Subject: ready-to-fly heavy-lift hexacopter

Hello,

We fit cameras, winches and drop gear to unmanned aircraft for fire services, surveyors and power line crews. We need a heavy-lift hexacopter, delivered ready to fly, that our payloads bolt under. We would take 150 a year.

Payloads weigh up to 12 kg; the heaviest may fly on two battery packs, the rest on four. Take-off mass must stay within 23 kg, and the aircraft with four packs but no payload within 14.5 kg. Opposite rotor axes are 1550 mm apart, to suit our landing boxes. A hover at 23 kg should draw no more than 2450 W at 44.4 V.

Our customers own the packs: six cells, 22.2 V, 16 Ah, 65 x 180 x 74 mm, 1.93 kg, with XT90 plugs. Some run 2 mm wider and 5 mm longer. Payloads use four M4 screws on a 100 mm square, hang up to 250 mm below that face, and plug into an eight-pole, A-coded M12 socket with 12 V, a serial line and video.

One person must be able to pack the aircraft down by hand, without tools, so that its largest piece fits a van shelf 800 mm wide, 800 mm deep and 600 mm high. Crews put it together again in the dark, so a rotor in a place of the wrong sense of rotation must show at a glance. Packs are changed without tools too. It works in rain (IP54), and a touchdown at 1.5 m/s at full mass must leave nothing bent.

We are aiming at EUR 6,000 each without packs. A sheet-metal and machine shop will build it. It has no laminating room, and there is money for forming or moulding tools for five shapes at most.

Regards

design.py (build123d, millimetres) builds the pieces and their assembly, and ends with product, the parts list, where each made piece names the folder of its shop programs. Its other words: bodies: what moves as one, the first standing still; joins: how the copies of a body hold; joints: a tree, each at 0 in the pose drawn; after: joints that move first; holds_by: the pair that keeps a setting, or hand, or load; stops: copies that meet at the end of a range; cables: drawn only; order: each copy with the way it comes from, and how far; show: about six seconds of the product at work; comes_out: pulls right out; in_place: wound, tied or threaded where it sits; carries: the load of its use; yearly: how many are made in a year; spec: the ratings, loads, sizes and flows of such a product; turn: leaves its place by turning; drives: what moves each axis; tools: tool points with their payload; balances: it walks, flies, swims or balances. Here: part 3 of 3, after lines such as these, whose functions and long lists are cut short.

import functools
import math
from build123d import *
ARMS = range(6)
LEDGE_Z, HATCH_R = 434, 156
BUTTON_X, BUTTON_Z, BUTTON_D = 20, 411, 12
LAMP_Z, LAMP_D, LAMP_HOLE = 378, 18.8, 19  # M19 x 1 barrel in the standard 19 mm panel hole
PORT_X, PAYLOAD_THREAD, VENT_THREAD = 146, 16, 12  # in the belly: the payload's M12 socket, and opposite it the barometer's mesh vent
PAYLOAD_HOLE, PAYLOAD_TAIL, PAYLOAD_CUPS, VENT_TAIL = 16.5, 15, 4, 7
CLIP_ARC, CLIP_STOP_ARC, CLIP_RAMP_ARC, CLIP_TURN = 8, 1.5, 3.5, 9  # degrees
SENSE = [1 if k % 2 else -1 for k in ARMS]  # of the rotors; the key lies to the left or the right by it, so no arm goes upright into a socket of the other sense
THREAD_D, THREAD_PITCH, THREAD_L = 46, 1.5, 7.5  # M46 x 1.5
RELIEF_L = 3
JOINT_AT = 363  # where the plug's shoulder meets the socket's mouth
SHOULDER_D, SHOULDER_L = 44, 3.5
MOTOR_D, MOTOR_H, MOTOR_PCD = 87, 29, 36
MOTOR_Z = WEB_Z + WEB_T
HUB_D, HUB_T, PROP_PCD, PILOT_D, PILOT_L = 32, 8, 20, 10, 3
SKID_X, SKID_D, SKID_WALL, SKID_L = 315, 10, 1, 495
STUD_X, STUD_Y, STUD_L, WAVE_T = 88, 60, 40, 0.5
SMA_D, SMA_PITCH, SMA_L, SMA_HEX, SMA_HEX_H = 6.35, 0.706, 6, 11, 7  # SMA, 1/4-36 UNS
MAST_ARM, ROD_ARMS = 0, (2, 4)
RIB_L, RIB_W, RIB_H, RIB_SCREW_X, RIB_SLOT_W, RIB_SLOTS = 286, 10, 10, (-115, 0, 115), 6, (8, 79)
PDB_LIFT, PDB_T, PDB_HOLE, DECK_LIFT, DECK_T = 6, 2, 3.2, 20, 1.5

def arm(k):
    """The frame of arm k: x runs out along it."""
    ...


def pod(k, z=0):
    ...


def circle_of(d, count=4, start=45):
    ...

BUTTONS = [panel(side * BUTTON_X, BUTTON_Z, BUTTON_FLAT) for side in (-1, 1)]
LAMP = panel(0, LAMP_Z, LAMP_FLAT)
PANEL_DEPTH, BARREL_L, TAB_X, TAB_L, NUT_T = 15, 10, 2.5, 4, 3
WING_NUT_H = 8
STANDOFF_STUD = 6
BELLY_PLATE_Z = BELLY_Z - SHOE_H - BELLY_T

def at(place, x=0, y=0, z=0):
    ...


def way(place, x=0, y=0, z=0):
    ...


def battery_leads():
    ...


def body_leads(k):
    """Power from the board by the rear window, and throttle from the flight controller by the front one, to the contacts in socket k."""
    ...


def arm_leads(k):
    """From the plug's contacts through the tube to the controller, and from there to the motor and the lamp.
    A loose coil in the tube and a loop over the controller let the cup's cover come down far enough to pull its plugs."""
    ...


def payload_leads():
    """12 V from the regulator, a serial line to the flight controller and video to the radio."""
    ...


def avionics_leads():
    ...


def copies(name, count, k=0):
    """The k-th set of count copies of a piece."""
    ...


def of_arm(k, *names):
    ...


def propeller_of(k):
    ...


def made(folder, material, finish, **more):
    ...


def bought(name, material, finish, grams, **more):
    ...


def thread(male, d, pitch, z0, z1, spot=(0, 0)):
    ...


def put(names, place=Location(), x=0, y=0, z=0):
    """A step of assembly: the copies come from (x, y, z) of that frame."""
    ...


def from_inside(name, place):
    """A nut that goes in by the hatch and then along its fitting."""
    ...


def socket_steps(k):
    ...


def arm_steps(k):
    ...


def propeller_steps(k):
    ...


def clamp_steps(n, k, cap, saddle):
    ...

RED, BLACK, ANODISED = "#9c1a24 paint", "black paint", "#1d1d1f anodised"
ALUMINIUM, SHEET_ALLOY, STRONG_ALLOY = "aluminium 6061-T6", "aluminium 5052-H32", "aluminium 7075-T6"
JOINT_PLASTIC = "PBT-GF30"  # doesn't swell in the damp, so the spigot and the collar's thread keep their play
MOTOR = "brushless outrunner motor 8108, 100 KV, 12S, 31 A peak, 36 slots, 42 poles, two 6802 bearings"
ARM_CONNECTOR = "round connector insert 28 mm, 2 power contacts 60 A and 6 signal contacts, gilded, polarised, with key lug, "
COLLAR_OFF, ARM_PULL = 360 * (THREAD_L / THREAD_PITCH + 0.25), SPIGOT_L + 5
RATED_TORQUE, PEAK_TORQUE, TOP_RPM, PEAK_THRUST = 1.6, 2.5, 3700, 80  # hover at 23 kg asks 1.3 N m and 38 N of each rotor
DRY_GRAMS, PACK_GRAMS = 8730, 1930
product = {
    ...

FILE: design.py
    "pieces": {
        "Shell": made("shell", SHEET_ALLOY, RED),
        "Shell top": made("shell_top", SHEET_ALLOY, RED),
        "Hull ring": made("hull_ring", SHEET_ALLOY, RED),
        "Canopy": made("canopy", "ASA", RED),
        "Canopy rim": made("canopy_rim", "ABS", "black plastic"),
        "Canopy gasket": made("canopy_gasket", "foam", "black foam"),
        "Canopy clip": made("canopy_clip", "PA12", "black plastic"),
        "Floor rib": made("floor_rib", ALUMINIUM, "aluminium", threads=[thread(False, d, pitch, 0, RIB_H, (x, 0)) for d, pitch, places in ((5, 0.8, (-STUD_X, STUD_X)), (4, 0.7, RIB_SCREW_X)) for x in places]),
        "Floor post": made("floor_post", ALUMINIUM, "aluminium"),
        "Centre board": made("centre_board", ALUMINIUM, ANODISED),
        "Avionics deck": made("avionics_deck", ALUMINIUM, ANODISED),
        "Battery pad": made("battery_pad", "foam", "black foam"),
        "Pack stop": made("pack_stop", "ABS", "black plastic"),
        "Damping pad": made("damping_pad", "foam", "grey foam"),
        "Power board": made("power_board", "FR4", "green plastic"),
        "Arm socket": made("arm_socket", JOINT_PLASTIC, "black plastic", threads=[thread(True, THREAD_D, THREAD_PITCH, 0, -THREAD_L)]),
        "Arm plug": made("arm_plug", JOINT_PLASTIC, "black plastic"),
        "Collar": made("collar", ALUMINIUM, ANODISED, threads=[thread(False, THREAD_D, THREAD_PITCH, -THREAD_L, SHOULDER_L - RELIEF_L)]),
        "Arm tube": made("arm_tube", ALUMINIUM, RED),
        "Tube bung": made("tube_bung", "rubber EPDM", "black rubber"),
        "Motor cup": made("motor_cup", "PC-ABS", RED),
        "Motor pillar": made("motor_pillar", ALUMINIUM, "aluminium"),
        "Motor plate": made("motor_plate", ALUMINIUM, ANODISED),
        "Cup cover": made("cup_cover", ALUMINIUM, ANODISED),
        "Thermal pad": made("thermal_pad", "silicone", "grey rubber"),
        "Propeller plate": made("propeller_plate", ALUMINIUM, "aluminium"),
        "Arch": made("arch", STRONG_ALLOY, BLACK),
        "Arch shoe": made("arch_shoe", "PA12", "black plastic"),
        "Shoe sleeve": made("shoe_sleeve", ALUMINIUM, "aluminium"),
        "Tee": made("tee", "PA12", "black plastic"),
        "Skid": made("skid", STRONG_ALLOY, ANODISED),
        "Belly plate": made("belly_plate", ALUMINIUM, ANODISED),
        "Clamp cap": made("clamp_cap", ALUMINIUM, "aluminium"),
        "Mast cap": made("mast_cap", ALUMINIUM, "aluminium"),
        "Rod saddle": made("rod_saddle", ALUMINIUM, "aluminium"),
        "Whip saddle": made("whip_saddle", ALUMINIUM, "aluminium"),
        "Mast": made("mast", ALUMINIUM, "aluminium"),
        "Motor base": bought(MOTOR, ALUMINIUM, ANODISED, 34, threads=[thread(False, 4, 0.7, 0, 8, spot) for spot in circle_of(MOTOR_PCD)]),
        "Motor core": bought(MOTOR, "electrical steel M270-35A", "dark grey paint", 66),
        "Motor winding": bought(MOTOR, "copper", "copper", 62),
        "Motor bell": bought(MOTOR, ALUMINIUM, "#2a2a2c paint", 41, threads=[thread(False, 3, 0.5, MOTOR_H, MOTOR_H - 7, spot) for spot in circle_of(PROP_PCD)]),
        "Motor flux ring": bought(MOTOR, "mild steel S235", "#2a2a2c paint", 57),
        "Bearing outer ring": bought(MOTOR, "bearing steel 100Cr6", "steel", 4.5),
        "Bearing inner ring": bought(MOTOR, "bearing steel 100Cr6", "steel", 2.5),
        "Motor circlip": bought(MOTOR, "spring steel", "blackened steel", 1),
        "Propeller CW": bought("carbon propeller 28 x 8.4 inch, clockwise", "carbon fibre", "#2c2c2e plastic", 70),
        "Propeller CCW": bought("carbon propeller 28 x 8.4 inch, anticlockwise", "carbon fibre", "#2c2c2e plastic", 70),
        "Speed controller": bought("potted brushless speed controller 60 A, 6S to 12S, with keyed supply and motor plugs and a 5 V lamp output", ALUMINIUM, ANODISED, 74),
        "Position lamp": bought("sealed LED position lamp 18 mm, 5 V 0.5 W", "PC", "red plastic", 2),
        "Socket contacts": bought(ARM_CONNECTOR + "female", JOINT_PLASTIC, "#d9a520 plastic", 11),
        "Plug contacts": bought(ARM_CONNECTOR + "male", JOINT_PLASTIC, "#d9a520 plastic", 12),
        "Battery": bought("lithium polymer pack 6S 22.2 V 16 Ah 15C, with balance lead", "lithium polymer", "#30343c plastic", PACK_GRAMS),
        "Battery strap": bought("hook-and-loop battery strap 20 x 750", "fabric", "black fabric", 14, flexible=True),
        "Battery socket": bought("XT90 connector, male, for boards, 90 A", "PA6", "yellow plastic", 6),
        "Battery plug": bought("XT90-S anti-spark connector, female, 90 A", "PA6", "yellow plastic", 8),
        "Lead socket": bought("XT60 connector, female, for boards, 60 A", "PA6", "yellow plastic", 3),
        "Lead plug": bought("XT60 connector, male, 60 A", "PA6", "yellow plastic", 3.5),
        "Flight controller": bought("flight controller with gyroscopes, accelerometers and barometer, 5 V 2.5 W", ALUMINIUM, "dark grey paint", 60),
        "Satellite receiver": bought("GNSS receiver module with compass input, 5 V 0.6 W", "ABS", "black plastic", 14),
        "Video radio": bought("video and telemetry radio, 10 km, 12 V 5 W", ALUMINIUM, ANODISED, 55),
        "Control receiver": bought("radio control receiver with two aerials, 5 V 0.5 W", "ABS", "black plastic", 12),
        "Regulator": bought("step-down regulator 14 to 60 V in, 5 V 5 A and 12 V 3 A out", ALUMINIUM, "blue paint", 25),
        "Satellite antenna": bought("GNSS mushroom antenna 102 mm with compass, keyed socket for a 14 mm mast, two leads with plugs", "ASA", "#c4c4c8 paint", 110),
        "Payload socket": bought("circular connector M12 A, 8 pins, panel, front mount, 30 V, 2 A, IP67", "brass C360", "nickel", 21, threads=[thread(True, PAYLOAD_THREAD, 1.5, -PAYLOAD_TAIL, 0)]),
        "Payload socket nut": bought("panel nut M16 x 1.5", "brass C360", "nickel", 2.8, threads=[thread(False, PAYLOAD_THREAD, 1.5, 0, NUT_T)]),
        "Vent": bought("screw-in breather vent M12 x 1.5, stainless mesh 0.05 mm under a splash cap, 4 l a minute at 1 mbar, with seal, IP54", "PA6", "black plastic", 2, threads=[thread(True, VENT_THREAD, 1.5, -VENT_TAIL, 0)]),
        "Vent nut": bought("panel nut M12 x 1.5", "PA6", "black plastic", 0.4, threads=[thread(False, VENT_THREAD, 1.5, 0, NUT_T)]),
        "Aerial socket": bought("SMA bulkhead socket", "brass C360", "nickel", 5, threads=[thread(True, SMA_D, SMA_PITCH, -SMA_L, 0), thread(True, SMA_D, SMA_PITCH, SMA_HEX_H + SMA_L, SMA_HEX_H)]),
        "Rod aerial": bought("rod aerial 1.4 GHz, SMA, 264 long", "ABS", "black plastic", 26, threads=[thread(False, SMA_D, SMA_PITCH, 0, SMA_L + 1)]),
        "Whip aerial": bought("stub aerial 2.4 GHz, SMA, 66 long", "TPE", "black plastic", 6, threads=[thread(False, SMA_D, SMA_PITCH, 0, SMA_L + 1)]),
        "Button": bought("panel push button 12 mm, momentary, flush, 2 A, IP65", "stainless steel 304", "white plastic", 6, threads=[thread(True, BUTTON_D, 0.75, 0, -BARREL_L)]),
        "Button nut": bought("panel nut M12 x 0.75", "brass C360", "nickel", 1, threads=[thread(False, BUTTON_D, 0.75, 0, NUT_T)]),
        "Status lamp": bought("panel indicator lamp 19 mm, LED, 5 V, orange, IP65", "PC", "#ff6a20 plastic", 7, threads=[thread(True, LAMP_D, 1, 0, -BARREL_L)]),
        "Lamp nut": bought("panel nut M19 x 1", "brass C360", "nickel", 3, threads=[thread(False, LAMP_D, 1, 0, NUT_T)]),
        "Button seal": bought("rubber sealing washer 12 x 15 x 1.5", "rubber EPDM", "black rubber", 0.1),
        "Lamp seal": bought("rubber sealing washer 19 x 23 x 1.5", "rubber EPDM", "black rubber", 0.2),
        "Skid cap": bought("rubber end cap for 10 mm tube", "rubber EPDM", "black rubber", 2),
        "Short standoff": bought("brass pillar M3, 6 high, with stud", "brass C360", "brass", 1.4, threads=[thread(True, 3, 0.5, -STANDOFF_STUD, 0), thread(False, 3, 0.5, PDB_LIFT, 1)]),
        "Long standoff": bought("brass pillar M3, 20 high, with stud", "brass C360", "brass", 4.2, threads=[thread(True, 3, 0.5, -STANDOFF_STUD, 0), thread(False, 3, 0.5, DECK_LIFT, DECK_LIFT - 8)]),
        "Arm seal": {"bought": "ORING 33x2"},
        "Arm dowel": {"bought": "ISO2338 3x5", "finish": "stainless steel"},

        "Contact circlip": bought("bore circlip DIN 472 28 x 1.2", "spring steel", "blackened steel", 1.8),
        "Wing nut": bought("wing nut M5 with nylon insert", "stainless steel 304", "stainless steel", 4.5, threads=[thread(False, 5, 0.8, 0, WING_NUT_H)]),
        "Payload nut": {"bought": "CLINCH M4", "finish": "stainless steel"},
        "Collar lock ring": {"bought": "ORING 44x1.5"},
        "Arm key": bought("parallel key DIN6885 A 5 x 5 x 20, steel C45", "steel C45", "bright steel", 3.7),
        # Screws in tapped holes have a dry locking patch, since liquid locker cracks PC-ABS; it is not listed among the joins
        "Gear stud": {"bought": "ISO7380 M5x40", "finish": "stainless steel"},
        "Mast screw": {"bought": "ISO4026 M4x5", "finish": "stainless steel"},
        "Wave washer": {"bought": "DIN137 M5", "finish": "stainless steel"},
        "Standoff nut": {"bought": "ISO10511 M3", "finish": "stainless steel"},
        "Board screw": {"bought": "ISO7380 M4x10", "finish": "stainless steel"},
        "Bay screw": {"bought": "ISO7380 M3x6", "finish": "stainless steel"},
        "Cover screw": {"bought": "ISO7380 M3x8", "finish": "blackened steel"},
        "Plate screw": {"bought": "ISO7380 M3x8", "finish": "blackened steel"},
        "Motor screw": {"bought": "ISO4762 M4x10", "finish": "stainless steel"},
        "Propeller screw": {"bought": "ISO7380 M3x16", "finish": "stainless steel"},
        "Clamp screw": {"bought": "ISO4762 M4x14", "finish": "stainless steel"},
        "Tee screw": {"bought": "ISO7380 M3x14", "finish": "blackened steel"},
        "Tee nut": {"bought": "ISO10511 M3", "finish": "blackened steel"},
    },
    "bodies": {
        "frame": ["Shell-1"],
        **{f"arm {k + 1}": [*of_arm(k, "Arm plug", "Plug contacts", "Arm seal", "Arm tube", "Tube bung", "Motor cup", "Motor plate", "Cup cover", "Thermal pad", "Speed controller", "Position lamp",
                                    "Motor base", "Motor core", "Motor winding"),
                            *copies("Bearing outer ring", 2, k), *copies("Arm dowel", 3, k)[1:],
                            *[copy for name in ("Motor pillar", "Plate screw", "Cover screw", "Motor screw") for copy in copies(name, 4, k)]] for k in ARMS},
        **{f"collar {k + 1}": of_arm(k, "Collar") for k in ARMS},
        **{f"rotor {k + 1}": [*of_arm(k, "Motor bell", "Motor flux ring", "Motor circlip", "Propeller plate"), propeller_of(k), *copies("Bearing inner ring", 2, k), *copies("Propeller screw", 4, k)] for k in ARMS},
    },
    "joins": [
        ["Shell top-1", "Shell-1", "weld"], ["Hull ring-1", "Shell-1", "weld"], ["Hull ring-1", "Shell top-1", "weld"],  # TIG; the ring's two seams are stitched from the hatch
        *[[name, "Shell-1", "glue"] for name in (*copies("Floor rib", 2), *copies("Floor post", 2), *copies("Arm socket", 6))],  # toughened epoxy; the PBT is abraded and primed
        *[[name, "Shell top-1", "glue"] for name in ("Canopy gasket-1", *copies("Arm socket", 6))],
        *[[name, "Canopy-1", "glue"] for name in ("Canopy rim-1", *copies("Canopy clip", 6))],
        *[[name, "Shell top-1", "snap"] for name in copies("Canopy clip", 6)],  # the bayonet's detents
        *[[name, "Centre board-1", "glue"] for name in (*copies("Battery pad", 2), *copies("Pack stop", 2))],
        *[[name, "Centre board-1", "glue"] for name in ("Video radio-1", "Control receiver-1", "Regulator-1")],  # mounting tape, which peels off for a change
        *[[name, "Avionics deck-1", "glue"] for name in ("Damping pad-1", "Satellite receiver-1")],  # mounting tape
        ["Flight controller-1", "Damping pad-1", "glue"],  # mounting tape
        *[[strap, pack, "tie"] for strap in copies("Battery strap", 2) for pack in ("Battery-1", "Battery-4")],  # each strap goes round all four packs and the centre board
        *[[pack, pad, "rests"] for pack in copies("Battery", 4) for pad in copies("Battery pad", 2)],  # held down by the straps and lengthwise by the stops
        *[[name, "Power board-1", "solder"] for name in (*copies("Battery socket", 4), *copies("Lead socket", 6))],
        *[[*of_arm(n, f"{name} plug", f"{name} socket"), "press"] for name, count in (("Battery", 4), ("Lead", 6)) for n in range(count)],  # the grip of their sprung contacts
        *[[*of_arm(k, a, b), "glue"] for k in ARMS for a, b in (
            ("Arm key", "Arm socket"), ("Plug contacts", "Arm plug"), ("Arm plug", "Arm tube"), ("Tube bung", "Arm tube"), ("Motor cup", "Arm tube"), ("Position lamp", "Cup cover"))],
        *[[*of_arm(k, "Contact circlip", "Arm socket"), "snap"] for k in ARMS],
        *[[dowel, hub, "glue"] for k in ARMS for dowel, hub in zip(copies("Arm dowel", 3, k), of_arm(k, "Arm socket", "Arm plug", "Motor cup"))],  # in the thin metal a dowel bears only in shear
        *[[pillar, f"Motor cup-{k + 1}", "glue"] for k in ARMS for pillar in copies("Motor pillar", 4, k)],
        *[[*of_arm(k, "Thermal pad", name), "glue"] for k in ARMS for name in ("Cup cover", "Speed controller")],  # the pad is self-adhesive on both faces
        *[[f"Tee-{n + 1}", f"Arch-{arch}", "glue"] for n, arch in enumerate((1, 2, 2, 1))],
        *[[f"Arch shoe-{n + 1}", other, "glue"] for n in range(4) for other in (f"Arch-{2 - n // 2}", f"Shoe sleeve-{n + 1}")],
        *[[name, "Belly plate-1", "press"] for name in copies("Payload nut", 4)],  # self-clinching: the sheet flows into an undercut that isn't drawn
        ["Satellite antenna-1", "Mast-1", "glue"],
        *[[f"{name}-{n + 1}", f"Skid-{n // 2 + 1}", how] for n in range(4) for name, how in (("Tee", "clamp"), ("Skid cap", "press"))],
        *[[name, "Shell top-1", "clamp"] for name in ("Mast cap-1", *copies("Clamp cap", 2))],
        *[[name, "Shell-1", how] for name in ("Whip saddle-1", *copies("Rod saddle", 2)) for how in ("clamp", "glue")],
        ["Mast cap-1", "Shell top-1", "glue"],  # the glue under cap and saddles is a bed of sealant round the leads' holes; the screws carry the load
        *[[f"Gear stud-{n + 1}", f"Floor rib-{2 - n // 2}", "glue"] for n in range(4)],  # screwed in with thread sealant
    ],
    "joints": [joint for k in ARMS for joint in (
        {"name": f"arm {k + 1}", "type": "slide", "on": "frame", "moves": f"arm {k + 1}", "at": list(at(arm(k), JOINT_AT)), "axis": way(arm(k), x=1), "range": [0, ARM_PULL],
         "comes_out": True, "after": {f"collar {k + 1}": COLLAR_OFF}, "holds_by": of_arm(k, "Collar", "Arm plug")},
        {"name": f"collar {k + 1}", "type": "screw", "on": "frame", "moves": f"collar {k + 1}", "at": list(at(arm(k), JOINT_AT)), "axis": way(arm(k), x=1),
         "pitch": THREAD_PITCH, "range": [0, COLLAR_OFF], "comes_out": True},  # off its thread, the collar stays on the tube and leaves with the arm
        {"name": f"rotor {k + 1}", "type": "hinge", "on": f"arm {k + 1}", "moves": f"rotor {k + 1}", "at": list(at(pod(k, MOTOR_Z))), "axis": way(pod(k), z=1)})],
    "stops": [stop for k in ARMS for stop in ({"joint": f"arm {k + 1}", "at": 0, "between": of_arm(k, "Arm plug", "Arm socket")},
                                              {"joint": f"collar {k + 1}", "at": 0, "between": of_arm(k, "Collar", "Arm plug")})],
    "drives": [{"joint": f"rotor {k + 1}", "by": of_arm(k, "Motor base", "Motor bell"), "rated": RATED_TORQUE, "peak": PEAK_TORQUE, "speed": 6 * TOP_RPM, "brake": False} for k in ARMS],
    "tools": [{"on": "Belly plate-1", "at": [0, 0, BELLY_PLATE_Z], "payload_kg": 12}],
    "carries": [{"on": ["Belly plate-1"], "newtons": 118}],
    "balances": True,
    # Rails: 44.4 V from four 6S packs, two in series and two in parallel on the power board, with a 100 A fuse in each pair; 55 A in hover and 180 A at peak, which the flight controller holds to 90 A a pair,
    #        by 10 AWG leads and XT90-S plugs. 5 V 5 A and 12 V 3 A from the regulator, which hangs on the board's 3 A fuse.
    #        The packs have no electronics of their own: the flight controller lands the craft on low voltage, and they are charged outside it, by their balance leads.
    # Motor n: three phase leads from its 60 A controller, which takes 30 A at peak by a 40 A fuse of its own, an XT60 plug, 14 AWG leads and the arm's contacts, and its throttle
    #        by a twisted pair from the flight controller. It has no brake and no encoder: the controller reads the back voltage. The position lamp hangs on the controller.
    # Flight controller, 5 V: each pair's current and voltage from the power board, position and heading from the satellite receiver, commands from the control receiver, telemetry
    #        to the video radio (12 V), the status lamp and both buttons. Coaxial leads run to the dome, the two whips and the two rods, and a compass lead to the dome.
    # Payload: the M12 socket in the belly has 12 V 2 A from the regulator, a serial line to the flight controller and a video line to the radio.
    # Stop: the right button arms and disarms, which cuts all six throttles, as does the radio's motor cut; a controller that loses its throttle signal stops its motor.
    #        The left button wakes the flight controller. Only pulling the battery plugs isolates the craft.
    "cables": [*battery_leads(), *[cable for k in ARMS for cable in (*body_leads(k), *arm_leads(k))], *avionics_leads(), *payload_leads()],
    "order": [
        {"put": ["Shell-1"]}, put("Hull ring-1", z=60), put("Shell top-1", z=60),
        *[step for n in range(2) for step in ({"group": f"rib {n + 1}", "steps": [{"put": of_arm(n, "Floor rib")}, put(copies("Gear stud", 2, 1 - n), z=STUD_L + 5)]}, put(f"@rib {n + 1}", z=130))],
        *[step for k in ARMS for step in socket_steps(k)],
        *[step for n, place in enumerate(BUTTONS) for step in (put(of_arm(n, "Button seal"), place, z=10), put(of_arm(n, "Button"), place, z=30), from_inside(f"Button nut-{n + 1}", place))],
        put("Lamp seal-1", LAMP, z=10), put("Status lamp-1", LAMP, z=30), from_inside("Lamp nut-1", LAMP),
        put(["Payload socket-1", "Vent-1"], z=-25), {"put": ["Payload socket nut-1"], "path": [[0, 0, 25], [10, 0, 0], [0, 0, 80]]}, put("Vent nut-1", z=100),
        {"group": "tray", "steps": [{"put": ["Centre board-1"]}, put([*copies("Short standoff", 4), *copies("Long standoff", 4), *copies("Pack stop", 2)], z=15),
                                    put(copies("Standoff nut", 8), z=-10), put(copies("Floor post", 2), z=-15), put(copies("Board screw", 2, 3), z=15),
                                    {"put": copies("Battery strap", 2), "in_place": "threaded"}]},  # the straps hang open until the packs are in
        put("@tray", z=100), put(copies("Board screw", 6), z=100),
        {"group": "power", "steps": [{"put": ["Power board-1"]}, put([*copies("Battery socket", 4), *copies("Lead socket", 6)], z=20)]},
        put("@power", z=100), put(copies("Bay screw", 4), z=100), put(copies("Lead plug", 6), z=80),
        put(["Video radio-1", "Control receiver-1", "Regulator-1"], z=100), put("Avionics deck-1", z=80), put(copies("Bay screw", 4, 1), z=80),
        put(["Damping pad-1", "Satellite receiver-1"], z=80), put("Flight controller-1", z=80),
        put([*copies("Battery pad", 2), "Canopy gasket-1"], z=100),
        {"group": "gear", "steps": [
            {"put": copies("Arch", 2)}, put(copies("Arch shoe", 4), z=-20), put(copies("Shoe sleeve", 4), z=-20), put(copies("Tee", 4), z=-35), put(copies("Skid", 2), y=SKID_L),
            put(["Skid cap-1", "Skid cap-3"], y=-25), put(["Skid cap-2", "Skid cap-4"], y=25),
            *[step for n, side in enumerate((1, -1)) for step in (put(copies("Tee screw", 2, n), x=15 * side), put(copies("Tee nut", 2, n), x=-8 * side))]]},
        {"group": "belly plate", "steps": [{"put": ["Belly plate-1"]}, put(copies("Payload nut", 4), z=10)]},
        put("@gear", z=-40), put("@belly plate", z=-25), put(copies("Wave washer", 4), z=-15), put(copies("Wing nut", 4), z=-25),
        *clamp_steps(0, MAST_ARM, "Mast cap-1", "Whip saddle-1"),
        *[step for n, k in enumerate(ROD_ARMS, 1) for step in clamp_steps(n, k, f"Clamp cap-{n}", f"Rod saddle-{n}")],
        {"group": "mast", "steps": [{"put": ["Mast-1"]}, put("Satellite antenna-1", z=30)]}, put("@mast", z=30), put("Mast screw-1", x=10),
        put(copies("Aerial socket", 4), z=-20), put([*copies("Whip aerial", 2), *copies("Rod aerial", 2)], z=-15),
        *[step for k in ARMS for step in arm_steps(k)],
        *[step for k in ARMS for step in propeller_steps(k)],
        *[put(name, z=100) for name in copies("Battery", 4)],
        put(copies("Battery plug", 4), z=80),
        {"group": "lid", "steps": [{"put": ["Canopy-1"]}, put("Canopy rim-1", z=-15), put(copies("Canopy clip", 6), z=-30)]},
        {**put("@lid", z=60), "turn": {"at": [0, 0, LEDGE_Z], "axis": [0, 0, 1], "angle": CLIP_TURN}},
    ],
    "show": [
        {"move": {f"rotor {k + 1}": SENSE[k] * 360 for k in ARMS}, "seconds": 2},
        {"light": True, "seconds": 0.5},
        {"move": {f"rotor {k + 1}": SENSE[k] * 3600 for k in ARMS}, "seconds": 4, "steady": True},
    ],
    "spec": {"grams": DRY_GRAMS + 4 * PACK_GRAMS, "volts": 44.4, "watts": 2450, "ip": 54,
             "loads": [{"on": "Motor plate-1", "newtons": PEAK_THRUST, "way": way(pod(0), z=1), "at": list(at(pod(0, MOTOR_Z)))}]},
}
